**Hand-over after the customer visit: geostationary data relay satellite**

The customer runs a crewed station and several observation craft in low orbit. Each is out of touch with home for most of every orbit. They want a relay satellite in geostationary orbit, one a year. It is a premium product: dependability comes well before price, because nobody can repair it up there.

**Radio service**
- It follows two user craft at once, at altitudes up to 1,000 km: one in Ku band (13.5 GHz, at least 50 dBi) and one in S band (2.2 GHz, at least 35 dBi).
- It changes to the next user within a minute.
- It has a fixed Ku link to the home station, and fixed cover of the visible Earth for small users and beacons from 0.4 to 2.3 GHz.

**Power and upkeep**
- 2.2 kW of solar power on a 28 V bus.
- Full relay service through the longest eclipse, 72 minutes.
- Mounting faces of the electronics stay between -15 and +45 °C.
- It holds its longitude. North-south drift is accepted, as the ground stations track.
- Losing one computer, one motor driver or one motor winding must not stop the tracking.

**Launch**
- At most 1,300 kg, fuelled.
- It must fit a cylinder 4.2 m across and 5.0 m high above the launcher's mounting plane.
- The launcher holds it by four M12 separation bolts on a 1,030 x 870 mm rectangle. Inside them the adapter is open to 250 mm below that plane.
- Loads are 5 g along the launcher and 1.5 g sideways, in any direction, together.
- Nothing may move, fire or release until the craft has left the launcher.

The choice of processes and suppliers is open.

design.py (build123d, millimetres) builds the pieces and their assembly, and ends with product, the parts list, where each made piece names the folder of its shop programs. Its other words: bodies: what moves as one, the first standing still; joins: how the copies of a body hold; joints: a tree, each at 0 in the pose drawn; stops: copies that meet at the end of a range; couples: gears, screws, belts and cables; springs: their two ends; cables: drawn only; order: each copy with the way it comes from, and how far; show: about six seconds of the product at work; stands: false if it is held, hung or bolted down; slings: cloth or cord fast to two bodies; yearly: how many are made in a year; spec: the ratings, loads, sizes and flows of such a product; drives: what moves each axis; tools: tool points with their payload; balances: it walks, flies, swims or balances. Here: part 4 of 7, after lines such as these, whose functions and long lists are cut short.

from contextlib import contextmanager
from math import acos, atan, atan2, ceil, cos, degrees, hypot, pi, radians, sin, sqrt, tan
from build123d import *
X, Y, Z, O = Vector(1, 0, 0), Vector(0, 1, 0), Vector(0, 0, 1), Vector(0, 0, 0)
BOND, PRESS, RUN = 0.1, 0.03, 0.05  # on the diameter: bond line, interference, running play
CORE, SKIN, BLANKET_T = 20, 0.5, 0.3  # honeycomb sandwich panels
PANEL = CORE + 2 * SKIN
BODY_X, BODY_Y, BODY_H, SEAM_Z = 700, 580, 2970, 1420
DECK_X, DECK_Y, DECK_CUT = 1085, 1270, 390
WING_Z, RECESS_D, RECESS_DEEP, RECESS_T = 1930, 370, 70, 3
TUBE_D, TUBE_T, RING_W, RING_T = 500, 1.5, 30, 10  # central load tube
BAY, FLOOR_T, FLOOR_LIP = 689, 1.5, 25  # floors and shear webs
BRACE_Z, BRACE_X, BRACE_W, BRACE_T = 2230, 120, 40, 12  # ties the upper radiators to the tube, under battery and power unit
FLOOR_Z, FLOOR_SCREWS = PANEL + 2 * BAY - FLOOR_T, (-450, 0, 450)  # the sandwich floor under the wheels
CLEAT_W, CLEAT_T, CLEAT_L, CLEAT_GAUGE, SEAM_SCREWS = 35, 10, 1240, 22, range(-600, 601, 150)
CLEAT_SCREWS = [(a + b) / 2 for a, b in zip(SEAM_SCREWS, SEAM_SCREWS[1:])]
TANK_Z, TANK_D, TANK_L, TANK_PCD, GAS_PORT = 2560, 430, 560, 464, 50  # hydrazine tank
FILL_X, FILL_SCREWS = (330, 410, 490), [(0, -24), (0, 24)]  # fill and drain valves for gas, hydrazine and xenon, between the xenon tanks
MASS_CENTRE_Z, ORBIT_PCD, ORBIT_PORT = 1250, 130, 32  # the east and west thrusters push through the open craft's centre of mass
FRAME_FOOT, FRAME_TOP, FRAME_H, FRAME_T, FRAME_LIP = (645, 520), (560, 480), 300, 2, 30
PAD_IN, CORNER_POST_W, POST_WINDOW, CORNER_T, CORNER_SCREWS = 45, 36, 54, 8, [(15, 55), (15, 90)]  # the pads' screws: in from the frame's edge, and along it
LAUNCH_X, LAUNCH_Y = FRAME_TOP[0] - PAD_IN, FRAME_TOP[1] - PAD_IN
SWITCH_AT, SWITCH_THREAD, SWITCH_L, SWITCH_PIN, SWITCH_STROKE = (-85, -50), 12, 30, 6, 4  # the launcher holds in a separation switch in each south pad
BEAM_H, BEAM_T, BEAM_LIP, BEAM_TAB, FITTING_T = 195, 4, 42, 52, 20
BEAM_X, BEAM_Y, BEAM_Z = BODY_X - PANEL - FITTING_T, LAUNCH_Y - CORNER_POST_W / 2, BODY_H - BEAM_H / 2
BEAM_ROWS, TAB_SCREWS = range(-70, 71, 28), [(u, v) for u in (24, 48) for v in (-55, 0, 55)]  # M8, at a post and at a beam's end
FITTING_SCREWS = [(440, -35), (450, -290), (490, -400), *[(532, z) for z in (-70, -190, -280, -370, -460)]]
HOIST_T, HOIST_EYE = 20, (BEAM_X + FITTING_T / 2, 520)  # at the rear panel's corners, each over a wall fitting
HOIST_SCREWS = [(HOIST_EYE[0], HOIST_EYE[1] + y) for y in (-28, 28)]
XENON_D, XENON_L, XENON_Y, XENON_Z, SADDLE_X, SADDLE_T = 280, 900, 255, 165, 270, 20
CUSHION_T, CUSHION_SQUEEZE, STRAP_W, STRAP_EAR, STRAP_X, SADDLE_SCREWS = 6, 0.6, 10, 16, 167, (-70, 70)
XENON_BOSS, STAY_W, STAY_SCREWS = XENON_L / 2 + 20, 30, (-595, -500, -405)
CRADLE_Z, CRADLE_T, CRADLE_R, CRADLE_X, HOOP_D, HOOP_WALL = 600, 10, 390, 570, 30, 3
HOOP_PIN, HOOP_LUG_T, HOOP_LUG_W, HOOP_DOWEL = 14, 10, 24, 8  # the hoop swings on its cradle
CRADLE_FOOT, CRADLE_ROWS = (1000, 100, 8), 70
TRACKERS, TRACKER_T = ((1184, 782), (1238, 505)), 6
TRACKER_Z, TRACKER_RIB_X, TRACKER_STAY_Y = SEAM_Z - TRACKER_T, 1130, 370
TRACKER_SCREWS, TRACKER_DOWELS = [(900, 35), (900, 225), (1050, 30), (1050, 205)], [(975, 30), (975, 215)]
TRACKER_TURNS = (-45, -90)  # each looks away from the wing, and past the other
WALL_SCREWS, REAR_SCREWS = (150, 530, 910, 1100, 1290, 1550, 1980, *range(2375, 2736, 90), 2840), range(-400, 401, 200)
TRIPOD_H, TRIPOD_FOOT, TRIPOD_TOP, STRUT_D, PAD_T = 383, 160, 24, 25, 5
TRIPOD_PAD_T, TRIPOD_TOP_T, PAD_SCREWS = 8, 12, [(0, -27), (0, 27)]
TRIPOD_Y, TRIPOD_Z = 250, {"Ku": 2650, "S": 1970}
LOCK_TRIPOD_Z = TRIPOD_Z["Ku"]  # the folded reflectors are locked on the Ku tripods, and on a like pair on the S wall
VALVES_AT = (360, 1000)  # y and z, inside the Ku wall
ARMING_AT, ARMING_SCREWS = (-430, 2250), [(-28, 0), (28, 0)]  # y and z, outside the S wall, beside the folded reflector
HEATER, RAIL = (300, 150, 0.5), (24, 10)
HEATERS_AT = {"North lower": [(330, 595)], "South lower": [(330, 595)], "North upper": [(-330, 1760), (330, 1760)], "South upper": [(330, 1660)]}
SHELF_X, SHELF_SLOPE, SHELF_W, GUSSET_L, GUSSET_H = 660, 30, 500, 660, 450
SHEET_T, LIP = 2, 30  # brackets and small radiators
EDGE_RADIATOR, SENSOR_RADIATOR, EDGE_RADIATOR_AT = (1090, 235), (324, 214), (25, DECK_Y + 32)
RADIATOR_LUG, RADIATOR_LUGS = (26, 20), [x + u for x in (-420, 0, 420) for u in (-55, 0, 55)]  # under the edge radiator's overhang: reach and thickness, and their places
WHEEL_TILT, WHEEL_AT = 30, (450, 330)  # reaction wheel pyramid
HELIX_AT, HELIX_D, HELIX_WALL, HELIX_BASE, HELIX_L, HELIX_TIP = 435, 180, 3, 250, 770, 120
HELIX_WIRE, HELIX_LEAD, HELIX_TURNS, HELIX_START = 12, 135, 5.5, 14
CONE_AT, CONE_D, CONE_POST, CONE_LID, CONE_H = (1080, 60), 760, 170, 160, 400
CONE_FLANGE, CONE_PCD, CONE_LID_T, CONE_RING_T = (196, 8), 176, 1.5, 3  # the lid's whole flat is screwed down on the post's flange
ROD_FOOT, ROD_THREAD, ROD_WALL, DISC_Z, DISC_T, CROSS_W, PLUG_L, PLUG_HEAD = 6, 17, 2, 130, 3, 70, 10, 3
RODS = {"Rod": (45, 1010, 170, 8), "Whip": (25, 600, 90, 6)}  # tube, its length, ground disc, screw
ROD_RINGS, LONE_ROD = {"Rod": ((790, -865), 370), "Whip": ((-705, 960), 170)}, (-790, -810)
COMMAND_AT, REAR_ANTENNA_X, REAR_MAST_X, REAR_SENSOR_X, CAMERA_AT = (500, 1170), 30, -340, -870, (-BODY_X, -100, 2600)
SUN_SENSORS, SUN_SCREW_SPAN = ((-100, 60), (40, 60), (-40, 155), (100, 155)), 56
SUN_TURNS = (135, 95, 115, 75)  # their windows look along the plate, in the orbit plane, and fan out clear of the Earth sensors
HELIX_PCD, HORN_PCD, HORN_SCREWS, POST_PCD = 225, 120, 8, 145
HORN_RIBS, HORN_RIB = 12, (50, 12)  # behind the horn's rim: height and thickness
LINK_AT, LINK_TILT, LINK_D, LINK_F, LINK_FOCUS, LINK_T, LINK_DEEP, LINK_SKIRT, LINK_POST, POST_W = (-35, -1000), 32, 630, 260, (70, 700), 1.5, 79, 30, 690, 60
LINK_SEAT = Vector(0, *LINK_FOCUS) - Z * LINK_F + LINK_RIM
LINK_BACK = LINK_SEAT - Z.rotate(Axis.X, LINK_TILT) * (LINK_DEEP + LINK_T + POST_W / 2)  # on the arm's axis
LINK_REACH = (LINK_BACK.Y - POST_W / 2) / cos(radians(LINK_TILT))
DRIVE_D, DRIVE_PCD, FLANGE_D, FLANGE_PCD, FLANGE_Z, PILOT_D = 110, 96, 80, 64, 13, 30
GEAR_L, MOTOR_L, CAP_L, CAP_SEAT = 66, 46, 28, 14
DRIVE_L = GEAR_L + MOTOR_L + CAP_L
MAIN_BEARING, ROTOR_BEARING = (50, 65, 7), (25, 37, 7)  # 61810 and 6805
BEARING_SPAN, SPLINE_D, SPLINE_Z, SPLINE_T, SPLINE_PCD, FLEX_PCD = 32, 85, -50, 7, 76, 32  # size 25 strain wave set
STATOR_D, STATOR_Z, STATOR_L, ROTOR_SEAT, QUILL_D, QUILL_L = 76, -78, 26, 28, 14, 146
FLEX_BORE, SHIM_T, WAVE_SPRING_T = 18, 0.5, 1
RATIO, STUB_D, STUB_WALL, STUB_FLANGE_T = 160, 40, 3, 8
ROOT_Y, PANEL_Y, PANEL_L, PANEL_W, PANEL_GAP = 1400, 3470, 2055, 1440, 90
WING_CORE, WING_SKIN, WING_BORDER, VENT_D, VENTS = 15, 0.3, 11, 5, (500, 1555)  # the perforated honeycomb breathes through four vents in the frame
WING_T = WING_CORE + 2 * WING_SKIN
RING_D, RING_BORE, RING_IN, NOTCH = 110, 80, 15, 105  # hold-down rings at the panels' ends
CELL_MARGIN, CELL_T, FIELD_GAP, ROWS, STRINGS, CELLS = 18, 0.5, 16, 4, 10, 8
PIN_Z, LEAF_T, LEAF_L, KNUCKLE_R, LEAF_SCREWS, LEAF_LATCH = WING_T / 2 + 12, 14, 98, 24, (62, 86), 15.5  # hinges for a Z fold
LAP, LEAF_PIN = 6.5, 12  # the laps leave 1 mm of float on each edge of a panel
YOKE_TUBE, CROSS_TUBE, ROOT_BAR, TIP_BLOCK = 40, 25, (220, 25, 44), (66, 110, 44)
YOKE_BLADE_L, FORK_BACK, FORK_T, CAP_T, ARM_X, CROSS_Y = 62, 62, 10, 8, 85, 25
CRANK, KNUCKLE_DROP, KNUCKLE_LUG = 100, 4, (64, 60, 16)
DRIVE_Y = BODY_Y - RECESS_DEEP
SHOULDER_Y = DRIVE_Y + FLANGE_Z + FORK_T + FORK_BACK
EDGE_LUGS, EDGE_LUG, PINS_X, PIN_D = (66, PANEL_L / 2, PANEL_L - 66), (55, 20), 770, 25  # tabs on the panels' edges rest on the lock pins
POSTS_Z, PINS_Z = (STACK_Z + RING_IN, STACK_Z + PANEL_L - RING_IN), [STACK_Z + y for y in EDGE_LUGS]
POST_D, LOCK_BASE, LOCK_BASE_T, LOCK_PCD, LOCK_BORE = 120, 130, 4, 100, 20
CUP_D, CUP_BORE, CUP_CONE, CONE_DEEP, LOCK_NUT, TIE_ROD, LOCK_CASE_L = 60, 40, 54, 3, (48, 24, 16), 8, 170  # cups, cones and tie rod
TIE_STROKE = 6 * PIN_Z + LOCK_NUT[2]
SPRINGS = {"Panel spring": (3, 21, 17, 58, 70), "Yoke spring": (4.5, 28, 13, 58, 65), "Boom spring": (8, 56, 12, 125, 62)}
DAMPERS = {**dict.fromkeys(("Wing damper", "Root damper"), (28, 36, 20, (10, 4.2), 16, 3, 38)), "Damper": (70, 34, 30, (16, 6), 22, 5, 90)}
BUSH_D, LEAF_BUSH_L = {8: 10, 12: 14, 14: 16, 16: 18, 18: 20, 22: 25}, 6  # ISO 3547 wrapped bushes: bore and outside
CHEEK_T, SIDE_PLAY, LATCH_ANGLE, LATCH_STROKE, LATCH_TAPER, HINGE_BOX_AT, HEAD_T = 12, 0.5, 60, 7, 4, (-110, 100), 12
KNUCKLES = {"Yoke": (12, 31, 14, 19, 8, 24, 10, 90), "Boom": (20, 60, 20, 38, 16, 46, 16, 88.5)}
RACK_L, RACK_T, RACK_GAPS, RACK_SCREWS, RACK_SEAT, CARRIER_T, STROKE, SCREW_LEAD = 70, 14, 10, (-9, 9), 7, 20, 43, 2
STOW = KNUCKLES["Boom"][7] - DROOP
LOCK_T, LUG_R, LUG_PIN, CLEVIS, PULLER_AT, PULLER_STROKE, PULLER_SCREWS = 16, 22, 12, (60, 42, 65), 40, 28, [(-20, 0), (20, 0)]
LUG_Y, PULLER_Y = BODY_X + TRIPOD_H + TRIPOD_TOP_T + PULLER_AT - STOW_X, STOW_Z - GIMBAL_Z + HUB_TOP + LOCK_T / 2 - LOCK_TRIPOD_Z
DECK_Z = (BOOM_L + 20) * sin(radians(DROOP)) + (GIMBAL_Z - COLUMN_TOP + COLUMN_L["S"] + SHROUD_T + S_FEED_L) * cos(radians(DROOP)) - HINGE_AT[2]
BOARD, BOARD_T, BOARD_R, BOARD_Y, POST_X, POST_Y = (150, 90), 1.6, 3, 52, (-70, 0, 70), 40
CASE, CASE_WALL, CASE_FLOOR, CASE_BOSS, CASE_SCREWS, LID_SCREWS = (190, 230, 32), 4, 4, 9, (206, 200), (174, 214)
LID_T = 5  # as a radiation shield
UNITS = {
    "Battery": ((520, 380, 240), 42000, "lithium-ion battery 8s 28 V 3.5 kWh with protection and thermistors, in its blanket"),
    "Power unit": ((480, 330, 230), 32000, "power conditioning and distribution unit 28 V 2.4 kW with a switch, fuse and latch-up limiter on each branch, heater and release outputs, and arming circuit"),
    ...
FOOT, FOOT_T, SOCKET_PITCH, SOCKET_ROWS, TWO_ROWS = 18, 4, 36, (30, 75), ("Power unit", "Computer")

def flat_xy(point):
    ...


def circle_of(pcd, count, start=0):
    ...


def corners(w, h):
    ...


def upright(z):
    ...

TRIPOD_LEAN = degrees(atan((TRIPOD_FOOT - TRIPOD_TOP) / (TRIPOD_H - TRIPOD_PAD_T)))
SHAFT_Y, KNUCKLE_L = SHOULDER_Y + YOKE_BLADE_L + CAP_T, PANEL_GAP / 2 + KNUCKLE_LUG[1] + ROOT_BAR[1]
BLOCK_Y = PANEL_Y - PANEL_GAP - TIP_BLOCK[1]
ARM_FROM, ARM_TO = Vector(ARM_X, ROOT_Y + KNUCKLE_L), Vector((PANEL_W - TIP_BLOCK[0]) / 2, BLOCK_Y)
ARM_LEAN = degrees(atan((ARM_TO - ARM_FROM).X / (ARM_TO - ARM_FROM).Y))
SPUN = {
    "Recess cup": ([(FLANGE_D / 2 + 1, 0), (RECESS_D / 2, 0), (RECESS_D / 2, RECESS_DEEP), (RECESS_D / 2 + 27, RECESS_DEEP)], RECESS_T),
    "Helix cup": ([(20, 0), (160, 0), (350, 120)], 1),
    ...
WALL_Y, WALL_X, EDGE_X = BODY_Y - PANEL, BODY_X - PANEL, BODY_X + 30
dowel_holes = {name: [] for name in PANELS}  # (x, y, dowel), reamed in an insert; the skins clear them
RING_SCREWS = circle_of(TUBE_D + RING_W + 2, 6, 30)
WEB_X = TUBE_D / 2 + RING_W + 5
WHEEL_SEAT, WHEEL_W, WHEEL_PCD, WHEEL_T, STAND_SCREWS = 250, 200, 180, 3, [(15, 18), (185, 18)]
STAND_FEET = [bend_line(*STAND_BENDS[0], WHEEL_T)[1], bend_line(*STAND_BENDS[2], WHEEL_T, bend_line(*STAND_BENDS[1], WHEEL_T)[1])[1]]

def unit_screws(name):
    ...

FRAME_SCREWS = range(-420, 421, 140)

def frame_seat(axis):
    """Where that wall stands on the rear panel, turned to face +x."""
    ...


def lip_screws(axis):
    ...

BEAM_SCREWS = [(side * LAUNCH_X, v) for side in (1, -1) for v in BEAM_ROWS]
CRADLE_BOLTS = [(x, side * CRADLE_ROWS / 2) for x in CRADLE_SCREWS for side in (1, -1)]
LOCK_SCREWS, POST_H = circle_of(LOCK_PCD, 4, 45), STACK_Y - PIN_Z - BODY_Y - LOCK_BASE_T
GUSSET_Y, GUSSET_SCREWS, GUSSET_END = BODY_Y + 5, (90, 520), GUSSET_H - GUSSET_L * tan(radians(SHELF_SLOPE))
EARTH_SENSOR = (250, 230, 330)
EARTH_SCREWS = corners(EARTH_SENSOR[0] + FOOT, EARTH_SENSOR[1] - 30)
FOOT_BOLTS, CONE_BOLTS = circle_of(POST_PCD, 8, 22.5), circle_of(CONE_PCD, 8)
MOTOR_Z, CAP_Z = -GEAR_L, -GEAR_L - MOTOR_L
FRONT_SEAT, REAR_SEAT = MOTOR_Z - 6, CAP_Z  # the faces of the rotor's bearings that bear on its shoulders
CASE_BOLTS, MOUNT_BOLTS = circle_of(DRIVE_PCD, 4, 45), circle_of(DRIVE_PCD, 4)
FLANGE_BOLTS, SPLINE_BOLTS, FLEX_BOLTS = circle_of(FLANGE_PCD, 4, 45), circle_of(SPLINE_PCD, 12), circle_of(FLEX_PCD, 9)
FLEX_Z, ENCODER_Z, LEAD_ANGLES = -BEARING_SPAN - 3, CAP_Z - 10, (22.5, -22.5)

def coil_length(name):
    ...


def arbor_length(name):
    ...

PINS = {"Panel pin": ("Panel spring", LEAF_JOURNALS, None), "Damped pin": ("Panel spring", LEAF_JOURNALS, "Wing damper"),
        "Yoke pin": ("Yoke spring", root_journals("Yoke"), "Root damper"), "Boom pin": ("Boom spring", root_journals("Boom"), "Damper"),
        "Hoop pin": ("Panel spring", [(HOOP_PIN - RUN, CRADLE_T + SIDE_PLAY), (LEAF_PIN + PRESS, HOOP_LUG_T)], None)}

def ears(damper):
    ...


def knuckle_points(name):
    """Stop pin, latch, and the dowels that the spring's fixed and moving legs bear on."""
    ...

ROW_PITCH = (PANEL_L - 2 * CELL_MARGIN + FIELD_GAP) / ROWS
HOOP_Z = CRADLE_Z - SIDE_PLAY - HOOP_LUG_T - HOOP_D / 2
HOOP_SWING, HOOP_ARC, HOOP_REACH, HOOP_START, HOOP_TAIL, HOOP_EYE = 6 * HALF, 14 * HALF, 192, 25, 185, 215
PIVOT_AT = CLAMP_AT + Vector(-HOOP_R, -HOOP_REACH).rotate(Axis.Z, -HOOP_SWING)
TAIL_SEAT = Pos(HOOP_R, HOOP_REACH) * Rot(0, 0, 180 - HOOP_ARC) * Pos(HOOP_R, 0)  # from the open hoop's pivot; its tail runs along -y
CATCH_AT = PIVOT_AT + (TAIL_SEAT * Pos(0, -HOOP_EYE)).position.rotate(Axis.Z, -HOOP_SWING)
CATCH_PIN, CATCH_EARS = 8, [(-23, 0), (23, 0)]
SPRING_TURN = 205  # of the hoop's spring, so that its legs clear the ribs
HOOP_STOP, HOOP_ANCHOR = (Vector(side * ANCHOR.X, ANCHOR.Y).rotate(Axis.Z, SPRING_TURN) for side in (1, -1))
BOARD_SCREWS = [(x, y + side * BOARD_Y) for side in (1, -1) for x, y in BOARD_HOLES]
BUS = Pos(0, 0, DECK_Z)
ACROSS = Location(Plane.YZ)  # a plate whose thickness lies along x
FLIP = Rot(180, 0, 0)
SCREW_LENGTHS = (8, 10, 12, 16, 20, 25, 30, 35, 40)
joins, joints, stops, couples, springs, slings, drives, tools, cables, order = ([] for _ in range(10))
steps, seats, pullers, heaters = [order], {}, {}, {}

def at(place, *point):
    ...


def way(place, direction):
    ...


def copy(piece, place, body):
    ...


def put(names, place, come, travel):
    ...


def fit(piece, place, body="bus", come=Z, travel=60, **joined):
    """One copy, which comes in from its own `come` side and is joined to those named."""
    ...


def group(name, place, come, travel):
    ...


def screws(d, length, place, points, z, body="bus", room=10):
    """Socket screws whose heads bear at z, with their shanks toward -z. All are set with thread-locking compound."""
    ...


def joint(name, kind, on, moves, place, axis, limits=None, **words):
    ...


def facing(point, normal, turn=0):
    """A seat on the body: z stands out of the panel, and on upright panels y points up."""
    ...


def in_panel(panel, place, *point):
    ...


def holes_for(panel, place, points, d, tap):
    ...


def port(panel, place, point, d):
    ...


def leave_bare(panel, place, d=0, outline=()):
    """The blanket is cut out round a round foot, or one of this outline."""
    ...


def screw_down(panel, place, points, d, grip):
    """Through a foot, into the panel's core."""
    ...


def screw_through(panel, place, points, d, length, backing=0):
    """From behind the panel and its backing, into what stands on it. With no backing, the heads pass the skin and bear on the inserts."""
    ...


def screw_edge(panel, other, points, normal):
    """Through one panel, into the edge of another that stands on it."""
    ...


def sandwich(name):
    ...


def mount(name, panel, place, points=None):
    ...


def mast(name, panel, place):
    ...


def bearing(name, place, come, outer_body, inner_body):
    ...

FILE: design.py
def drive(name, place, case, output, hand=1):
    """Stepper, strain wave set and encoder in their housing; hand is -1 where the joint turns the case."""
    rotor, z = name + " rotor", lambda v: place * Pos(0, 0, v)
    gear = fit("Gear housing", place, case)
    front = bearing("Main", z(-MAIN_BEARING[2]), Z, case, output)
    back = bearing("Main", z(-BEARING_SPAN), -Z, case, output)
    shaft = fit("Output shaft", place, output)
    quill = fit("Quill", z(-QUILL_L), output, -Z, 110, glue=shaft)
    fit("Preload shim", z(-BEARING_SPAN), output, -Z, 130)
    fit("Clamp ring", z(FLEX_Z), output, -Z, 130)
    flex = fit("Flexspline", place, output, -Z, 130)
    screws(4, 16, place * FLIP, FLEX_BOLTS, 3 - FLEX_Z, output)
    fit("Circular spline", z(SPLINE_Z - SPLINE_T), case, -Z, 110)
    screws(3, 16, place * FLIP, SPLINE_BOLTS, SPLINE_T - SPLINE_Z, case)
    with group("motor", place, -Z, 110):
        motor = fit("Motor housing", place, case)
        fit("Drive heater", z(CAP_Z + 5), case, -Z, glue=motor)
        stator = fit("Stator", z(STATOR_Z - STATOR_L), case, -Z, 80, glue=motor)
        with group("rotor", place, -Z, 80):
            spindle = fit("Rotor shaft", place, rotor)
            magnet = fit("Rotor", z(STATOR_Z - STATOR_L), rotor, -Z, 80, glue=spindle)
            first = bearing("Rotor", z(FRONT_SEAT), Z, case, rotor)
            second = bearing("Rotor", z(REAR_SEAT - ROTOR_BEARING[2]), -Z, case, rotor)
        wave = fit("Wave generator", z(SPLINE_Z - SPLINE_T), rotor, Z, 20, glue=spindle)
        fit("Wave spring", z(REAR_SEAT - ROTOR_BEARING[2] - WAVE_SPRING_T), case, -Z, 20)
        cap = fit("End cap", place, case, -Z)
    screws(5, 70, place * FLIP, CASE_BOLTS, DRIVE_L - CAP_SEAT, case)
    fit("Encoder stator", z(ENCODER_Z - 6), case, -Z, glue=cap)
    fit("Encoder rotor", z(ENCODER_Z - 11), output, -Z, glue=quill)
    joins.extend([a, b, "press"] for a, b in ((front[0], gear), (back[0], gear), (first[1], spindle), (second[1], spindle)))
    joint(rotor, "hinge", case, rotor, place, Z)
    couples.append({"follows": rotor, "drive": name, "ratio": -RATIO * hand, "between": [wave, flex], "unit": True})
    # Sized for orbit, where a gimbal needs about 3 N m for its cables and its start; on the ground the reflectors hang from an offloading rig.
    drives.append({"joint": name, "by": [stator, magnet], "rated": 47, "peak": 60, "speed": 0.5})  # held by the motor's detent
    return quill


def stub_flange(place, body):
    seat = place * Pos(0, 0, FLANGE_Z)
    name = fit("Stub flange", seat, body)
    screws(6, 16, seat, FLANGE_BOLTS, STUB_FLANGE_T, body)
    return name


def latch(name, kind, place, body):
    """A sprung pin that drops into its hole when the hinge is open; it is drawn out to fold."""
    case, pin = copy(kind + " case", place, body), copy(kind + " pin", place, name + " latch")
    put([case, pin], place, Z, 30)
    joint(name + " latch", "slide", body, name + " latch", place, Z, (0, LATCH_STROKE), holds_by=[pin, case])
    return {name + " latch": LATCH_STROKE}


def release(name, place, axis, stroke, case, pin, stowed, force):
    joint(name, "slide", "bus", name, place, axis, (0, stroke), after=stowed)
    drives.append({"joint": name, "by": [case, pin], "rated": force, "peak": 1.5 * force, "speed": 1, "brake": True})


def damper(kind, seat, case_body, pin, pin_body):
    """Screwed on at the seat; its rotor slides onto the flat of the hinge pin."""
    out = (seats[pin].inverse() * seat).position.Z
    put([copy(kind + " case", seat, case_body), copy(kind + " rotor", seats[pin] * Pos(0, 0, out + 0.2), pin_body)], seat, Z, 40)
    size = DAMPERS[kind][5]
    screws(size, next(n for n in SCREW_LENGTHS if n >= FOOT_T + 1.3 * size), seat, ears(kind), FOOT_T, case_body, room=40)


def sprung_pin(piece, place, pin_body, fixed, moving, hand, press, travel):
    """place: the hinge, moved along x to the arbor's shoulder; the arbor stands out toward hand * x."""
    spring = PINS[piece][0]
    _, d, _, leg, _ = SPRINGS[spring]
    seat = place * Pos(hand * arbor_length(spring) / 2 - coil_length(spring) / 2, 0, 0) * ACROSS
    with group(piece, place, X * hand, travel):
        pin = fit(piece, place * Rot(0, -90 * hand, 0), pin_body, press=press)
        name = fit(spring, seat, fixed, Z * -hand, 180)
    springs.append({"copy": name, "from": [fixed, at(seat, -leg, -d / 2, 0)], "to": [moving, at(seat, leg, -d / 2, coil_length(spring))]})
    return pin


def line_cheeks(kind, cheeks, body):
    """The cheeks are reamed in line after welding, and take a dry bush each."""
    pin = KNUCKLES[kind][2]
    for cheek, bore, come in zip(cheeks, (pin + 2, pin - 2), (-Z, Z)):
        fit(f"Bush {bore}x{CHEEK_T}", seats[cheek], body, come, 20, press=cheek)


def root_hinge(kind, name, place, fixed, moving, cheeks, blade_copy, lean=0):
    """Pins the blade between its cheeks; x is the pin, and the blade folds from +y toward +z."""
    t, _, _, _, stop_d, _, anchor, fold = KNUCKLES[kind]
    stop, hole, rest, carry = knuckle_points(kind)
    side, (stop_l, long, short) = t / 2 + SIDE_PLAY + CHEEK_T, {"Yoke": (35, 90, 40), "Boom": (40, 140, 50)}[kind]
    along = lambda x, p: place * Pos(x, *p) * ACROSS
    stop_pin = fit(f"Dowel {stop_d}x{stop_l}", along(-stop_l / 2, stop), fixed, -Z, 50, press=cheeks)
    fit(f"Dowel {anchor}x{long}", along(CHEEK_T - side - long, rest), fixed, -Z, 20, press=cheeks[0])
    fit(f"Dowel {anchor}x{short}", along(t / 2 - short, carry), moving, -Z, 30, press=blade_copy)
    pin = sprung_pin(kind + " pin", place * Pos(-side, 0, 0), moving, fixed, moving, -1, blade_copy, long + 70)
    joint(name, "hinge", fixed, moving, place, X, (0, fold), after=latch(name, "Root latch", along(side, hole), fixed))
    stops.extend({"joint": name, "at": angle, "between": [blade_copy, stop_pin]} for angle in (0, fold))
    damper(PINS[kind + " pin"][2], place * Pos(side, 0, 0) * Rot(lean, 0, 0) * ACROSS, fixed, pin, moving)


def core_module():
    """Deck, central tube, tank, floors and wheels."""
    deck = sandwich("Deck")[1]
    top = facing((0, 0, PANEL), Z)
    base = fit("Tube ring", top)
    screw_down("Deck", top, RING_SCREWS, 6, RING_T)
    core = fit("Central tube", top, glue=base)
    shelf = BUS * Pos(0, 0, TANK_Z)
    fit("Tank ring", shelf * Pos(0, 0, -RING_T), travel=450, glue=core)
    fit("Hydrazine tank", shelf, travel=750)
    screws(6, 16, shelf, circle_of(TANK_PCD, 6), 6)
    below, webs = deck, []
    for level in (PANEL, PANEL + BAY):
        pair = [fit("Shear web", BUS * Rot(0, 0, turn) * Pos(WEB_X, 0, level + 2 * FLOOR_T) * Rot(90, 0, 0), come=X, travel=800, glue=below) for turn in (0, 180)]
        seat, lift = BUS * Pos(0, 0, level + BAY - FLOOR_T), BODY_H - level - BAY + 50
        collar = fit("Tube ring", seat * Pos(0, 0, -RING_T), travel=lift, glue=core)
        webs.append(pair)
        if level == PANEL:
            below = fit("Floor", seat, travel=lift, glue=[collar, *pair])
    with group("wheel floor", BUS, Z, lift):
        underside = sandwich("Wheel floor")[0]
    joins.extend([underside, other, "glue"] for other in (collar, *pair))
    for edge in (BUS * Rot(0, 0, turn) * Pos(0, -WALL_Y, FLOOR_Z + PANEL) for turn in (0, 180)):
        fit("Seam cleat", edge * Pos(-CLEAT_L / 2, 0, 0) * ACROSS, come=Y)
        screw_down("Wheel floor", edge, [(x, CLEAT_GAUGE) for x in CLEAT_SCREWS], 6, CLEAT_T)
    rise = WHEEL_SEAT / 2 * sin(radians(WHEEL_TILT)) + 2 * WHEEL_T - 2 * WHEEL_T * cos(radians(WHEEL_TILT))
    for (x, y), turn in zip(corners(2 * WHEEL_AT[0], 2 * WHEEL_AT[1]), (90, 180, 270, 0)):
        seat = BUS * Pos(x, y, FLOOR_Z + PANEL + rise) * Rot(0, 0, turn) * Rot(0, -WHEEL_TILT, 0)
        with group("wheel", BUS, Z, 1700):
            fit("Wheel stand", seat)
            fit("Reaction wheel", seat * Pos(0, 0, WHEEL_T))
            screws(6, 12, seat * FLIP, circle_of(WHEEL_PCD, 4, 45), 0)
        for foot in STAND_FEET:
            screw_down("Wheel floor", seat * Location(foot), STAND_SCREWS, 5, WHEEL_T)
    fit("Brace", BUS * Pos(0, 0, BRACE_Z - BRACE_T / 2), travel=BODY_H - BRACE_Z + 50, glue=core)
    return below, list(zip(*webs))


def tripod(panel, seat, thruster, lock=None):
    """It carries the thruster of this name, the pin puller of this name, or both."""
    legs, face = [seat * Rot(0, 0, a) * Pos(TRIPOD_FOOT, 0, 0) for a in (30, 150, 270)], seat * Pos(0, 0, TRIPOD_H + TRIPOD_TOP_T)
    with group("tripod", seat, Z, 100):
        top = fit("Lock top" if lock else "Tripod top", seat * Pos(0, 0, TRIPOD_H))
        for leg in legs:
            strut = fit("Tripod strut", leg * Pos(0, 0, TRIPOD_PAD_T) * Rot(0, -TRIPOD_LEAN, 0), come=-Z, weld=top)
            fit("Tripod pad", leg, come=-Z, weld=strut)
        if thruster:
            fit(thruster, face)
            screws(6, 20, face * FLIP, [(0, 0)], TRIPOD_TOP_T)
        if lock:
            clevis = face * Pos(0, PULLER_Y, 0)
            pullers[lock] = [copy("Puller case", clevis, "bus"), copy("Puller pin", clevis * Pos(0, -LOCK_T / 2 - 1.5, PULLER_AT) * Rot(90, 0, 0), lock)]
            put(pullers[lock], clevis, Z, 30)
            screws(6, 20, clevis * FLIP, PULLER_SCREWS, TRIPOD_TOP_T)
    for leg in legs:
        if lock and leg is legs[-1]:
            fit("Tripod backing", leg * Pos(0, 0, -PANEL) * FLIP, travel=20)
            holes_for(panel, leg, PAD_SCREWS, 6, False)
            screws(6, 40, leg, PAD_SCREWS, TRIPOD_PAD_T)
        else:
            screw_down(panel, leg, PAD_SCREWS, 6, TRIPOD_PAD_T)
        leave_bare(panel, leg, outline=corners(50, 82))


def cradle(name, seat, sole):
    """Its spring holds the hoop open, with a dowel against the end of a slot; shut, the hoop is pinned by the catch."""
    hoop, pivot = name + " hoop", seat * Pos(PIVOT_AT)
    lugs, centre = pivot * Pos(0, 0, -SIDE_PLAY - HOOP_LUG_T), pivot * Pos(0, 0, HOOP_Z - CRADLE_Z)
    with group("cradle", seat, X, 100):
        foot = fit("Cradle foot", sole)
        plate = fit("Cradle", seat, come=X, weld=foot)
        fit(f"Bush {HOOP_PIN}x{CRADLE_T}", pivot, travel=20, press=plate)
        with group("hoop", seat, -Z, 60):
            bow = fit("Hoop", centre, hoop)
            lug = fit("Hoop lug", lugs, hoop, weld=bow)
            fit("Hoop eye", lugs * TAIL_SEAT * Pos(0, -HOOP_EYE), hoop, weld=bow)
            for end in (centre * Pos(0, HOOP_START), centre * TAIL_SEAT * Pos(0, -HOOP_TAIL)):
                fit("Hoop cap", end * Rot(90, 0, 0), hoop, travel=20, glue=bow)
        stop = fit(f"Dowel {HOOP_DOWEL}x35", lugs * Pos(HOOP_STOP), hoop, travel=40, press=lug)
        fit(f"Dowel {HOOP_DOWEL}x80", pivot * Pos(HOOP_ANCHOR), travel=20, press=plate)
        hinge = pivot * Pos(0, 0, CRADLE_T) * Rot(0, 0, SPRING_TURN) * FLIP * ACROSS.inverse()
        sprung_pin("Hoop pin", hinge, hoop, "bus", hoop, -1, lug, 100)
        catch = seat * Pos(CATCH_AT + Z * CRADLE_T)
        pullers[name + " catch"] = [copy("Catch case", catch, "bus"), copy("Catch pin", seat * Pos(CATCH_AT), name + " catch")]
        put(pullers[name + " catch"], catch, Z, 30)
        screws(4, 12, catch, CATCH_EARS, FOOT_T, room=70)
    joint(hoop, "hinge", "bus", hoop, hinge, X, (0, HOOP_SWING))
    stops.extend({"joint": hoop, "at": angle, "between": [stop, plate]} for angle in (0, HOOP_SWING))
    release(name + " catch", catch, -Z, HOOP_LUG_T + 2, *pullers[name + " catch"], {**stowed_arm(name), hoop: HOOP_SWING}, 300)


def stowed_arm(name):
    return {name + " hub": STROKE, name + " pitch": -STOW, name + " root latch": LATCH_STROKE, name + " root": KNUCKLES["Boom"][7]}

def side_wall(name, hand, floor, webs):
    """A side wall with its fittings, valves and thrusters, and the locks and clamp for the folded reflector."""
    panel, out = name + " wall", X * hand
    outside = lambda y, z: facing((hand * BODY_X, y, z), out)
    inside = lambda y, z: facing((hand * WALL_X, y, z), -out)
    with group(panel, BUS, out, 600):
        inner = sandwich(panel)[hand < 0]
        joins.extend([inner, other, "glue"] for other in (floor, *webs))
        for s in (1, -1):
            fit("Wall fitting", inside(0, BODY_H) * (Pos() if s > 0 else Pos(0, 0, FITTING_T) * Rot(0, 180, 0)), come=Z * s, glue=inner)
            screw_down(panel, inside(0, BODY_H), [(s * y, z) for y, z in FITTING_SCREWS], 6, FITTING_T)
            if name == "Ku":
                mount("Valve set", panel, inside(s * VALVES_AT[0], VALVES_AT[1]))
        sole = outside(0, CRADLE_Z + CRADLE_T / 2)
        cradle(name, BUS * Rot(0, 0, 90 - 90 * hand) * Pos(BODY_X, 0, CRADLE_Z), sole)
        screw_down(panel, sole, CRADLE_BOLTS, 6, CRADLE_FOOT[2])
        leave_bare(panel, sole, outline=corners(CRADLE_FOOT[0] + 6, CRADLE_FOOT[1] + 6))
        for k, (y, canted) in enumerate(((TRIPOD_Y, "North thruster"), (-TRIPOD_Y, "South thruster")), 1):
            tripod(panel, outside(y, LOCK_TRIPOD_Z), "Thruster" if name == "Ku" else None, f"{name} lock {k}")
            if name == "S":
                tripod(panel, outside(y, TRIPOD_Z[name]), canted)
        mount("Orbit thruster", panel, outside(0, MASS_CENTRE_Z), circle_of(ORBIT_PCD, 4, 45))
        leave_bare(panel, outside(0, MASS_CENTRE_Z), ORBIT_PCD + 20)
        if name == "S":
            mast("Rear camera", panel, facing(CAMERA_AT, out))
            mount("Arming socket", panel, outside(*ARMING_AT), ARMING_SCREWS)
            leave_bare(panel, outside(*ARMING_AT), outline=corners(78, 50))
    screw_edge("Deck", panel, [(hand * (BODY_X - PANEL / 2), y, PANEL) for y in (-400, 0, 400)], Z)
    screw_edge(panel, "Wheel floor", [(hand * WALL_X, y, FLOOR_Z + PANEL / 2) for y in FLOOR_SCREWS], -out)


# What each radiator carries on its inner face: unit, x, z
REPEATERS = {"North": ("S multiplexer", "S receiver", "S amplifier"), "South": ("Multiplexer", "Receiver", "Amplifier")}
LOWER_UNITS = {side: [(filters, 0, 350), (receiver, -380, 915), *[(amplifier, x, 1220) for x in (-440, 0, 440)]] for side, (filters, receiver, amplifier) in REPEATERS.items()}
UPPER_UNITS = {"North": [("Battery", 0, 2550), *[(n, s * x, z) for n, x, z in (("Command radio", 440, 1950), ("Gyro", 500, 2560)) for s in (1, -1)]],
               "South": [("Power unit", 0, 2600), ("Thruster supply", -440, 2020), ("Computer", 460, 1950), ("Computer", 480, 2600)]}
CASES_AT = [(-480, 2600), (480, 2220)]  # the working driver boards, and their cold spares


def driver_box(panel, seat):
    fit("Driver case", seat)
    screw_down(panel, seat, corners(*CASE_SCREWS), 5, FOOT_T)
    for side in (1, -1):
        fit("Driver board", seat * Pos(0, side * BOARD_Y, CASE_BOSS))
    screws(3, 8, seat, BOARD_SCREWS, CASE_BOSS + BOARD_T)
    fit("Driver lid", seat * Pos(0, 0, CASE[2]))
    screws(4, 12, seat, corners(*LID_SCREWS), CASE[2] + LID_T)


def wing_frame(hand):
    return BUS * Pos(0, 0, WING_Z) * Rot(0, 0, 90 - 90 * hand)


def wing_lock(name, panel, seat):
    """The post outside the radiator, and the release unit behind it."""
    post, back = seat * Pos(0, 0, LOCK_BASE_T), seat * Pos(0, 0, -PANEL) * FLIP
    fit("Lock base", seat)
    fit("Lock post", post)
    pullers[name] = [copy("Lock case", back, "bus"), copy("Lock rod", post * Pos(0, 0, POST_H + CONE_DEEP) * FLIP, name)]
    put(pullers[name], back, Z, 220)
    holes_for(panel, seat, LOCK_SCREWS, 6, False)
    port(panel, seat, (0, 0, 0), LOCK_BORE)
    screws(6, 45, post, LOCK_SCREWS, 8)


def battery(panel, seat):
    (w, _, h), points, top = UNITS["Battery"][0], unit_screws("Battery"), seat * Pos(0, 0, RAIL[1])
    for side in (1, -1):
        fit("Battery rail", seat * Pos(side * (w + FOOT) / 2, 0, 0), travel=20)
    cells = fit("Battery", top, travel=40)
    screw_down(panel, seat, points, 5, RAIL[1] + FOOT_T)
    heaters["Battery"] = [fit("Film heater", top * Pos(side * w / 4, 0, h) * Rot(0, 0, 90 * side), travel=20, glue=cells) for side in (1, -1)]


def trackers(panel, wall, hand):
    """Two heads on a welded bracket; its dowel holes are reamed with the ear's inserts, once the heads are aligned."""
    side = BUS * Rot(0, 0, 90 - 90 * hand)
    seat, ear = side * Pos(0, 0, TRACKER_Z), side * Pos(0, 0, SEAM_Z) * Location(upright(WALL_Y))
    foot = facing((hand * BODY_X, hand * TRACKER_STAY_Y, TRACKER_Z + TRACKER_T / 2), X * hand)
    with group("trackers", seat, X, 450):
        plate = fit("Tracker plate", seat)
        web = fit("Tracker web", ear, come=Y, weld=plate)
        fit("Tracker rib", side * Pos(TRACKER_RIB_X, WALL_Y, SEAM_Z) * ACROSS, come=Y, weld=[plate, web])
        fit("Tripod pad", foot, come=-Z, weld=plate)
        for head in (seat * Pos(x, y, 0) * Rot(0, 0, turn) for (x, y), turn in zip(TRACKERS, TRACKER_TURNS)):
            fit("Star tracker", head * FLIP)
            screws(5, 16, head, circle_of(48, 2), TRACKER_T)
    screw_down(panel, ear, TRACKER_SCREWS, 6, TRACKER_T)
    screw_down(wall, foot, PAD_SCREWS, 6, TRIPOD_PAD_T)
    leave_bare(wall, foot, outline=corners(50, 82))
    for x, y in TRACKER_DOWELS:
        dowel_holes[panel].append((*(round(v, 2) for v in flat_xy(in_panel(panel, ear, x, y, 0))), 6))
        fit("Dowel 6x20", ear * Pos(x, y, TRACKER_T - 20), travel=30, press=web)


def radiator(side, hand):
    """Both sections of a radiator, with their equipment, wing drive, locks and star trackers. They carry no propellant line, and close the body last."""
    out = Y * hand
    inside = lambda x, z: facing((x, hand * WALL_Y, z), -out)
    outside = lambda x, z: facing((x, hand * BODY_Y, z), out)
    for level, (part, units) in enumerate((("lower", LOWER_UNITS[side]), ("upper", UPPER_UNITS[side]))):
        panel = f"{side} {part}"
        with group(panel, BUS, out, 900):
            outer, inner = sandwich(panel)[::hand]
            fit("Upper tiles" if level else side + " tiles", outside(0, 0), glue=outer)
            for seat in (outside(x, z) for x in (PINS_X, -PINS_X) for z in PINS_Z if (z > SEAM_Z) == level):
                fit("Lock pin", seat)
                screw_through(panel, seat, [(0, 0)], 6, 35)
            wing_lock(f"{side} lock {level + 1}", panel, outside(0, POSTS_Z[level]))
            heaters[panel] = [fit("Film heater", inside(*spot), travel=20, glue=inner) for spot in HEATERS_AT[panel]]
            for name, x, z in units:
                if name == "Battery":
                    battery(panel, inside(x, z))
                else:
                    mount(name, panel, inside(x, z))
            if level:
                wing_drive(side, wing_frame(hand) * Pos(0, DRIVE_Y, 0) * Rot(-90, 0, 0), outer)
                mount("Tracker unit", panel, outside(hand * 975, 1540))
                for spot in CASES_AT if side == "South" else ():
                    driver_box(panel, inside(*spot))
        for wall, x in (("Ku wall", BODY_X - PANEL / 2), ("S wall", PANEL / 2 - BODY_X)):
            screw_edge(panel, wall, [(x, hand * WALL_Y, z) for z in WALL_SCREWS if (z > SEAM_Z) == level], -out)
    screw_edge(side + " lower", "Wheel floor", [(x, hand * WALL_Y, FLOOR_Z + PANEL / 2) for x in SEAM_SCREWS], -out)
    screw_through(side + " upper", inside(0, FLOOR_Z + PANEL + CLEAT_GAUGE), [(x, 0) for x in SEAM_SCREWS], 6, 35)
    screw_through(side + " upper", inside(0, BRACE_Z), [(BRACE_X, 0), (-BRACE_X, 0)], 6, 35)
    screw_edge("Deck", side + " lower", [(x, hand * (BODY_Y - PANEL / 2), PANEL) for x in (-800, -200, 200, 800)], Z)
    screw_edge("Rear", side + " upper", [(x, hand * (BODY_Y - PANEL / 2), BODY_H) for x in REAR_SCREWS], -Z)
    trackers(side + " upper", "Ku wall" if hand > 0 else "S wall", hand)


def wing_drive(side, place, skin_copy):
    name, seat = side + " wing", place * Pos(0, 0, RECESS_T)
    with group("wing drive", place, Z, 320):
        quill = drive(name, place, "bus", name)
        back = place * Pos(0, 0, -DRIVE_L) * FLIP
        case, brushes = copy("Slip ring case", back, "bus"), copy("Slip ring rotor", back, name)
        put([case, brushes], back, Z, 30)
        joins.append([brushes, quill, "glue"])
        screws(5, 12, back, MOUNT_BOLTS, FOOT_T)
        fit("Recess cup", seat, glue=skin_copy)
        screws(5, 12, seat, MOUNT_BOLTS, 0)
    joint(name, "hinge", "bus", name, place, Z)


def thrust_beams():
    """Each beam with its two posts, between the walls' fittings."""
    beams, posts = [], {}
    for hand in (1, -1):
        side = BUS * Rot(0, 0, 90 - 90 * hand)
        web = side * Pos(0, 0, BEAM_Z) * Location(upright(BEAM_Y))
        with group("thrust beam", BUS, Z, BEAM_H + 20):
            beams.append(fit("Thrust beam", web))
            for s in (1, -1):
                posts[s * hand, hand] = fit("Corner post", side * Pos(s * LAUNCH_X, LAUNCH_Y, BODY_H - BEAM_H + BEAM_T), come=Y)
            screws(8, 20, web, BEAM_SCREWS, BEAM_T)
        for s in (1, -1):
            tab = web * Pos(s * BEAM_X, 0, 0) * Rot(0, -90 * s, 0)
            bolts = [copy("Screw M8x20", tab * Pos(s * u, v, BEAM_T), "bus") for u, v in TAB_SCREWS]
            steps[-1].append({"put": bolts, "path": [way(tab, Z * 30), way(web, Z * 60), way(BUS, Z * BEAM_H)]})
    return beams, posts


def xenon_tank(top, y):
    axis = top * Pos(0, y, XENON_Z) * ACROSS
    bands = [axis * Pos(0, 0, s * SADDLE_X - SADDLE_T / 2) for s in (1, -1)]
    with group("xenon", top, Z, 400):
        fit("Xenon tank", axis)
        for s, band in zip((1, -1), bands):
            cushion = fit("Tank cushion", band, come=Z * s, travel=250)
            fit("Tank saddle", band, come=-Y, travel=200, glue=cushion)
            fit("Tank strap", band, come=Y, travel=200, glue=cushion)
            screws(6, 30, band * Rot(-90, 0, 0), [(x, -SADDLE_T / 2) for x in (-STRAP_X, STRAP_X)], STRAP_EAR)
        fit("Tank stay", top * Location(upright(y + SADDLE_T / 2)), come=-X, travel=100)
        screws(8, 45, axis * FLIP, [(0, 0)], XENON_BOSS + STAY_W)
    screw_through("Rear", top, [(s * SADDLE_X, y + v) for s in (1, -1) for v in SADDLE_SCREWS] + [(x, y) for x in STAY_SCREWS], 6, 35)


def separation_switch(name, corner):
    """Screwed into a corner pad from below; its sprung plunger stands proud once the launcher has gone."""
    seat = corner * Pos(*SWITCH_AT) * FLIP
    case, plunger = copy("Separation switch", seat, "bus"), copy("Separation plunger", seat * Pos(0, 0, -CORNER_T - SWITCH_STROKE), name)
    put([case, plunger], seat, Z, 20)
    joint(name, "slide", "bus", name, seat, Z, (0, SWITCH_STROKE), holds_by=[plunger, case])


def rear_end():
    """The rear panel with its frame, xenon tanks, thruster and antennas."""
    top, (beams, posts) = facing((0, 0, BODY_H + PANEL), Z), thrust_beams()
    with group("rear", BUS, Z, 400):
        inner = sandwich("Rear")[0]
        joins.extend([inner, beam, "glue"] for beam in beams)
        fit("Top ring", BUS * Pos(0, 0, BODY_H - RING_T), come=-Z, glue="Central tube-1")
        screw_through("Rear", facing((0, 0, BODY_H), -Z), RING_SCREWS, 6, 30)
        for y in (XENON_Y, -XENON_Y):
            xenon_tank(top, y)
        sides = [(top * Rot(0, 0, 90 * k), k % 2) for k in range(4)]
        with group("frame", top, Z, 400):
            walls = [fit("Frame side" if axis else "Frame end", side * frame_seat(axis), come=-Z, travel=100) for side, axis in sides]
            for k, (sx, sy) in enumerate(corners(2, 2)):
                port("Rear", top, (sx * LAUNCH_X, sy * LAUNCH_Y, 0), POST_WINDOW)
                fit("Corner pad", top * Pos(sx * FRAME_TOP[0], sy * FRAME_TOP[1], FRAME_H) * Rot(0, 0, 180 + 90 * k), glue=[posts[sx, sy], walls[(k + 2) % 4], walls[(k + 3) % 4]])
            for side, axis in sides:
                screws(5, 10, side * FLIP, lip_screws(axis), FRAME_T - FRAME_H)
            for n in (1, 2):
                separation_switch(f"separation {n}", seats[f"Corner pad-{n}"])
        for side, axis in sides:
            screw_down("Rear", side, [(FRAME_FOOT[axis] + FRAME_T + FRAME_LIP - 10, y) for y in FRAME_SCREWS], 6, FRAME_T)
        for x in FILL_X:
            mount("Fill valve", "Rear", top * Pos(x, 0, 0), FILL_SCREWS)
        mast("Rear antenna", "Rear", top * Pos(REAR_ANTENNA_X, 0, 0))
        mast("Rear mast", "Rear", top * Pos(REAR_MAST_X, 0, 0))
        mount("Rear sensor", "Rear", top * Pos(REAR_SENSOR_X, 0, 0) * Rot(0, 0, 180), corners(80, 108))
        seat = facing((830, 0, BODY_H), -Z)
        fit("Plasma thruster", seat)
        screw_through("Rear", seat, circle_of(140, 3), 6, 30)
    for s, wall in ((1, "Ku wall"), (-1, "S wall")):
        screw_edge("Rear", wall, [(s * (BODY_X - PANEL / 2), y, BODY_H) for y in REAR_SCREWS], -Z)
    for sx, sy in corners(2, 2):
        points = [(sx * x, sy * y) for x, y in HOIST_SCREWS]
        fit("Hoist pad", top * Rot(0, 0, 90 - 90 * sx) * (Pos(0, 0, HOIST_T) * FLIP if sx != sy else Pos()), come=Z * sx * sy)
        holes_for("Rear", top, points, 8, False)
        port("Rear", top, (sx * HOIST_EYE[0], sy * HOIST_EYE[1], 0), 14)  # for the eye bolt's tip
        screws(8, 60, top, points, HOIST_T)


def stand(piece, seat, width):
    """A standing plate whose face looks toward the seat's +y; gives the copy and its face."""
    place = seat * Pos(0, 0, 2 * SHEET_T) * Rot(90, 0, 0)
    name = fit(piece, place, come=Y)
    screw_down("Deck", seat, [(x * width, -2 * SHEET_T - 52) for x in (-0.35, 0.35)], 5, SHEET_T)
    if at(seat)[2] < DECK_Z + CORE:
        leave_bare("Deck", seat, outline=[(x, y - 35) for x, y in corners(width + 6, 82)])
    return name, place * Rot(0, 180, 0)


def deck_fittings():
    """Gussets, small radiators and sensors."""
    top, under = facing((0, 0, PANEL), Z), facing((0, 0, 0), -Z, 180)
    for turn in (180, 0):
        side, gussets = top * Rot(0, 0, turn) * Pos(0, GUSSET_Y, 0), []
        for x in (SHELF_X, -SHELF_X - SHEET_T):
            gussets.append(fit("Gusset", side * Pos(x, 0, 2 * SHEET_T) * ACROSS, come=X, travel=100))
            screw_down("Deck", side, [(x + 2 * SHEET_T + LIP - 12, y) for y in GUSSET_SCREWS], 5, SHEET_T)
    slope = side * Pos(0, 15, GUSSET_H - 9) * Rot(-SHELF_SLOPE, 0, 0)
    shelf = fit("Shelf", slope, come=Y, travel=700, glue=gussets)
    for x in (-327, 327):
        fit("Shelf tiles", slope * Pos(x, 5, SHEET_T), travel=10, glue=shelf)
    plate, face = stand("Edge radiator", top * Pos(*EDGE_RADIATOR_AT, 0), EDGE_RADIATOR[0])
    fit("Edge tiles", face * Pos(0, 20, 0), glue=plate)
    for x in RADIATOR_LUGS:
        fit("Radiator lug", top * Pos(EDGE_RADIATOR_AT[0] + x - RADIATOR_LUG[1] / 2, DECK_Y, 0) * ACROSS, come=X, glue=plate)
    for seat in (top * Pos(910, 880, 0), top * Pos(-910, 880, 0), under * Pos(-910, 900, 0), under * Pos(530, -1200, 0) * Rot(0, 0, 180)):
        plate, face = stand("Sensor radiator", seat, SENSOR_RADIATOR[0])
        fit("Sensor mirror", face * Pos(0, SENSOR_RADIATOR[1] / 2, 0), glue=plate)
    _, face = stand("Sun plate", under * Pos(400, 1130, 0), SENSOR_RADIATOR[0])
    for seat in (face * Pos(x, y, 0) * Rot(0, 0, turn) for (x, y), turn in zip(SUN_SENSORS, SUN_TURNS)):
        fit("Sun sensor", seat)
        screws(4, 8, seat * FLIP, circle_of(SUN_SCREW_SPAN, 2), SHEET_T)
    for x in (-270, 50):
        seat = under * Pos(x, 1065, 0)
        sensor = mount("Earth sensor", "Deck", seat, EARTH_SCREWS)
        leave_bare("Deck", seat, outline=corners(EARTH_SENSOR[0] + 2 * FOOT + 6, EARTH_SENSOR[1] + 6))
        fit("Sensor head", seat * Pos(0, EARTH_SENSOR[1] / 2 + 60, 215) * Rot(-90, 0, 0), glue=sensor)
    mast("Command antenna", "Deck", facing((*COMMAND_AT, 0), -Z, 180))


def deck_antennas():
    under = lambda x, y: facing((x, y, 0), -Z)
    for x, y in corners(2 * HELIX_AT, 2 * HELIX_AT):
        seat = under(x, y)
        cup = seat * Pos(0, 0, SPUN["Helix cup"][1])
        fit("Helix cup", cup)
        leave_bare("Deck", seat, 2 * SPUN["Helix cup"][0][1][0])
        base = fit("Helix base", cup)
        screw_down("Deck", seat, circle_of(HELIX_PCD, 4, 45), 5, 9)
        former = fit("Helix former", cup * Pos(0, 0, HELIX_BASE), glue=base)
        fit("Helix winding", cup * Pos(0, 0, HELIX_BASE + HELIX_START), travel=800, glue=former)
        fit("Helix tip", cup * Pos(0, 0, HELIX_BASE + HELIX_L), glue=former)
    throat = under(0, 0) * Pos(0, 0, SPUN["Horn"][1])
    horn = fit("Horn", throat)
    screw_down("Deck", under(0, 0), circle_of(HORN_PCD, HORN_SCREWS), 5, SPUN["Horn"][1])
    fit("Horn feed", throat, travel=520, glue=horn)
    for k in range(HORN_RIBS):
        fit("Horn rib", throat * Rot(0, 0, 360 * k / HORN_RIBS) * Location(upright(HORN_RIB[1] / 2)), come=X, travel=25, glue=horn)
    for spot, d in (((0, 0), 2 * SPUN["Horn"][0][1][0]), (CONE_AT, POST_PCD + 25), (LINK_AT, POST_PCD + 25)):
        leave_bare("Deck", under(*spot), d)
    seat = under(*CONE_AT)
    with group("cone post", seat, Z, 100):
        foot = fit("Post flange", seat)
        post = fit("Cone post", seat * Pos(0, 0, PAD_T), weld=foot)
        fit("Cone flange", seat * Pos(0, 0, CONE_POST - CONE_LID_T - CONE_FLANGE[1]), weld=post)
    screw_down("Deck", seat, FOOT_BOLTS, 5, PAD_T)
    lid = fit("Cone lid", seat * Pos(0, 0, CONE_POST))
    fit("Cone ring", seat * Pos(0, 0, CONE_POST), travel=200)
    screws(5, 12, seat, CONE_BOLTS, CONE_POST + CONE_RING_T)
    tip = seat * Pos(0, 0, CONE_POST + CONE_LID + CONE_H + BOND)
    cone = fit("Cone", tip * FLIP, come=-Z, glue=lid)
    fit("Cone tip", tip * Pos(0, 0, SPUN["Cone"][1] + BOND), glue=cone)
    spots = [(name, cx + x, cy + y) for name, ((cx, cy), pcd) in ROD_RINGS.items() for x, y in circle_of(pcd, 4)] + [("Rod", *LONE_ROD)]
    for name, x, y in spots:
        seat = under(x, y)
        with group("rod", seat, Z, 60):  # welded, so that it is earthed through its foot
            rod = fit(name, seat * Pos(0, 0, ROD_FOOT))
            fit(name + " disc", seat * Pos(0, 0, DISC_Z), come=-Z, travel=DISC_Z + 10, weld=rod)
            fit(name + " foot", seat, come=-Z, weld=rod)
            fit(name + " cap", seat * Pos(0, 0, ROD_FOOT + RODS[name][1]), travel=20, weld=rod)
        screw_through("Deck", seat, [(0, 0)], RODS[name][3], 35)
        leave_bare("Deck", seat, RODS[name][0] + 25)
    fit("Rod cross", under(*ROD_RINGS["Rod"][0]) * Pos(0, 0, DISC_Z + DISC_T), travel=RODS["Rod"][1], glue=[f"Rod disc-{n}" for n in (1, 2, 3, 4)])
    seat = under(*LINK_AT)
    arm = seat * Pos(LINK_BACK) * Rot(LINK_TILT - 90, 0, 0) * Pos(0, 0, -LINK_REACH) * Rot(0, 0, -90)
    with group("link post", seat, Z, 100):
        foot = fit("Post flange", seat)
        post = fit("Link post", seat * Pos(0, 0, PAD_T), weld=foot)
        beam = fit("Link arm", arm, weld=post)
    screw_down("Deck", seat, FOOT_BOLTS, 5, PAD_T)
    fit("Link dish", seat * Pos(LINK_SEAT) * Rot(LINK_TILT, 0, 0), come=Y, travel=600, glue=beam)
    fit("Link feed", seat * Pos(0, 0, LINK_POST), glue=post)


def hinge_frame(wing, k):
    """Panel hinges fold up, down and up, so that the wing stacks in a Z."""
    return wing * Pos(0, PANEL_Y - PANEL_GAP / 2 + k * (PANEL_L + PANEL_GAP), 0) * Rot(0, 180 * (k % 2), 0) * Pos(0, 0, PIN_Z)


def leaves(hinge, body, outer, width=PANEL_W):
    """The leaves on both edges of a panel's end; those of the outer panel lie outboard."""
    names = []
    for hand in (1, -1):
        low = (hand > 0) != outer
        seat = hinge * Pos(hand * (width + LEAF_T) / 2, 0, 0) * Rot(0, 0, 0 if low else 180) * Pos(-LEAF_T / 2, 0, 0) * ACROSS
        piece = {(1, False): "Right inner leaf", (1, True): "Right outer leaf", (-1, False): "Left leaf", (-1, True): "Left outer leaf"}[hand, outer]
        names.append(fit(piece, seat, body, Z * (hand if low else -hand), 20))
        if outer:
            fit(f"Bush {LEAF_PIN}x{LEAF_BUSH_L}", seat * Pos(0, 0, (LAP - LEAF_BUSH_L) / 2), body, -Z, 10, press=names[-1])
        face = hinge * Pos(hand * (width / 2 + LEAF_T), 0, -PIN_Z) * Rot(0, 90 * hand, 0)
        screws(4, 25, face, [(0, y if outer else -y) for y in LEAF_SCREWS], 0, body)
    return names


def leaf_hinge(name, hinge, before, body, inner, outer, width=PANEL_W):
    """Pins, springs, damper and latch of one hinge line; gives the pose that frees it."""
    for s, piece, eye in zip((1, -1), ("Panel pin", "Damped pin"), inner):
        pin = sprung_pin(piece, hinge * Pos(s * width / 2, 0, 0), before, before, body, -s, eye, 60)
        steps[-1][-1] = {"put": steps[-1][-1]["put"], "path": [way(hinge, X * -s * 60), way(hinge, Z * 120)]}  # laid in between the leaves, then pressed outward
    damper("Wing damper", seats[outer[1]] * FLIP, body, pin, before)
    stops.extend({"joint": name, "at": angle, "between": [outer[0], inner[0]]} for angle in (0, 180))
    return latch(name, "Panel latch", hinge * Pos(width / 2 + LEAF_T, 0, LEAF_LATCH) * ACROSS, body)


def knuckle_half(wing, hinge, body, side):
    """A bar with two lugs; the upper lock post passes between them."""
    w, _, h = KNUCKLE_LUG
    bar = fit("Root bar", wing * Pos(-ROOT_BAR[0] / 2, ROOT_Y + side * (KNUCKLE_L - ROOT_BAR[1] / 2), 0) * Rot(0, 90, 0), body)
    for s in (1, -1):
        fit("Knuckle lug", hinge * Rot(0, 0, 90 + 90 * side) * Pos(s * (ROOT_BAR[0] - w) / 2, -PANEL_GAP / 2, (WING_T - h) / 2 - PIN_Z) * Rot(90, 0, 0), body, -Z, weld=bar)
    return bar

def solar_wing(side, hand):
    wing, fork, link, yoke = wing_frame(hand), side + " wing", side + " shaft", side + " yoke"
    outward, root = Rot(-90, 0, 0), wing * Pos(0, SHOULDER_Y, CRANK)
    knuckle = wing * Pos(0, ROOT_Y, -KNUCKLE_DROP) * Rot(0, 180, 0) * Pos(0, 0, PIN_Z)
    t, sole = KNUCKLES["Yoke"][0], wing * Pos(0, SHOULDER_Y - FORK_BACK, 0) * outward
    with group("wing root", wing, Y, 120):
        plate = fit("Fork plate", sole * FLIP * Rot(0, 0, 90), fork)
        cheeks = [fit(f"Yoke {kind} cheek", root * Pos(x, 0, 0) * ACROSS, fork, X, weld=plate) for kind, x in (("spring", -t / 2 - SIDE_PLAY - CHEEK_T), ("latch", t / 2 + SIDE_PLAY))]
        line_cheeks("Yoke", cheeks, fork)
        with group("shaft", wing, Y, 150):
            bar = knuckle_half(wing, knuckle, link, -1)
            stem = fit("Wing shaft", wing * Pos(0, SHAFT_Y, 0) * outward, link, -Z, weld=bar)
            cap = fit("Shaft cap", wing * Pos(0, SHAFT_Y, 0) * Rot(90, 0, 0), link, weld=stem)
            blade_copy = fit("Yoke blade", root * Pos(-t / 2, 0, 0) * ACROSS, link, -X, weld=cap)
            eyes = leaves(knuckle, link, False, ROOT_BAR[0])
        root_hinge("Yoke", side + " root", root, fork, link, cheeks, blade_copy)
    screws(6, 20, sole, FLANGE_BOLTS, 0, fork, room=90)
    with group("yoke", wing, Y, 150):
        bar, tips = knuckle_half(wing, knuckle, yoke, 1), []
        for s in (1, -1):
            arm = fit("Yoke arm", wing * Pos(s * ARM_FROM.X, ARM_FROM.Y, 0) * Rot(0, 90 - 90 * s, 0) * Rot(0, 0, -ARM_LEAN) * outward, yoke, weld=bar)
            tips.append(fit("Yoke tip", wing * Pos(s * ARM_TO.X, BLOCK_Y, 0), yoke, Y, weld=arm))
        fit("Yoke crossbar", wing * Pos(TIP_BLOCK[0] - PANEL_W / 2, BLOCK_Y + CROSS_Y, 0) * ACROSS, yoke, Y, weld=tips)
        outer, inner = leaves(knuckle, yoke, True, ROOT_BAR[0]), leaves(hinge_frame(wing, 0), yoke, False)
    # The root's damper is the stiffer, so the knuckle opens 2.5 times as fast and lifts the stack off the posts
    swung = {side + " root latch": LATCH_STROKE, side + " root": KNUCKLES["Yoke"][7], **leaf_hinge(side + " knuckle", knuckle, link, yoke, eyes, outer, ROOT_BAR[0])}
    before, hinges = yoke, []
    for k in range(3):
        body, hinge, name = f"{side} panel {k + 1}", hinge_frame(wing, k), f"{side} hinge {k + 1}"
        with group("panel", wing, Y, 150):
            middle = wing * Pos(0, PANEL_Y + k * (PANEL_L + PANEL_GAP), 0)
            frame = fit("Panel frame", middle * Pos(0, 0, -WING_CORE / 2), body)
            core = fit("Panel core", middle * Pos(0, 0, -WING_CORE / 2), body)
            for face in (middle, middle * Rot(0, 180, 0)):
                sheet = fit("Panel skin", face * Pos(0, 0, WING_CORE / 2), body, glue=[frame, core])
                for row in range(0 if k else ROWS - 1, ROWS):
                    seat = face * (Pos(0, PANEL_L - CELL_MARGIN, WING_T / 2) * Rot(0, 0, 180) if row == ROWS - 1 else Pos(0, CELL_MARGIN + row * ROW_PITCH, WING_T / 2))
                    fit("Cell end row" if row in (0, ROWS - 1) else "Cell row", seat, body, glue=sheet)
            for seat in (middle * Pos(0, y, 0) * Rot(0, 0 if k % 2 else 180, 0) for y in (RING_IN, PANEL_L - RING_IN)):
                cup = fit("Lock cup", seat, body, glue=frame)
                if k == 2:
                    fit("Lock nut", seat * Pos(0, 0, PIN_Z - RUN / 2 + CONE_DEEP), body, glue=cup)
            outer = leaves(hinge, body, True)
            following = leaves(hinge_frame(wing, k + 1), body, False) if k < 2 else None
        hinges.append((name, before, body, hinge, leaf_hinge(name, hinge, before, body, inner, outer)))
        before, inner = body, following
    folded = {}
    for name, on, body, hinge, freed in reversed(hinges):
        joint(name, "hinge", on, body, hinge, X, (0, 180), after={**folded, **freed})
        folded = {**folded, **freed, name: 180}
    joint(side + " knuckle", "hinge", link, yoke, knuckle, X, (0, 180), after={**folded, side + " hinge 1": 90, **swung})
    for name in (side + " lock 1", side + " lock 2"):
        release(name, seats[pullers[name][1]], -Z, TIE_STROKE, *pullers[name], {**folded, **swung, side + " knuckle": 180}, 8000)
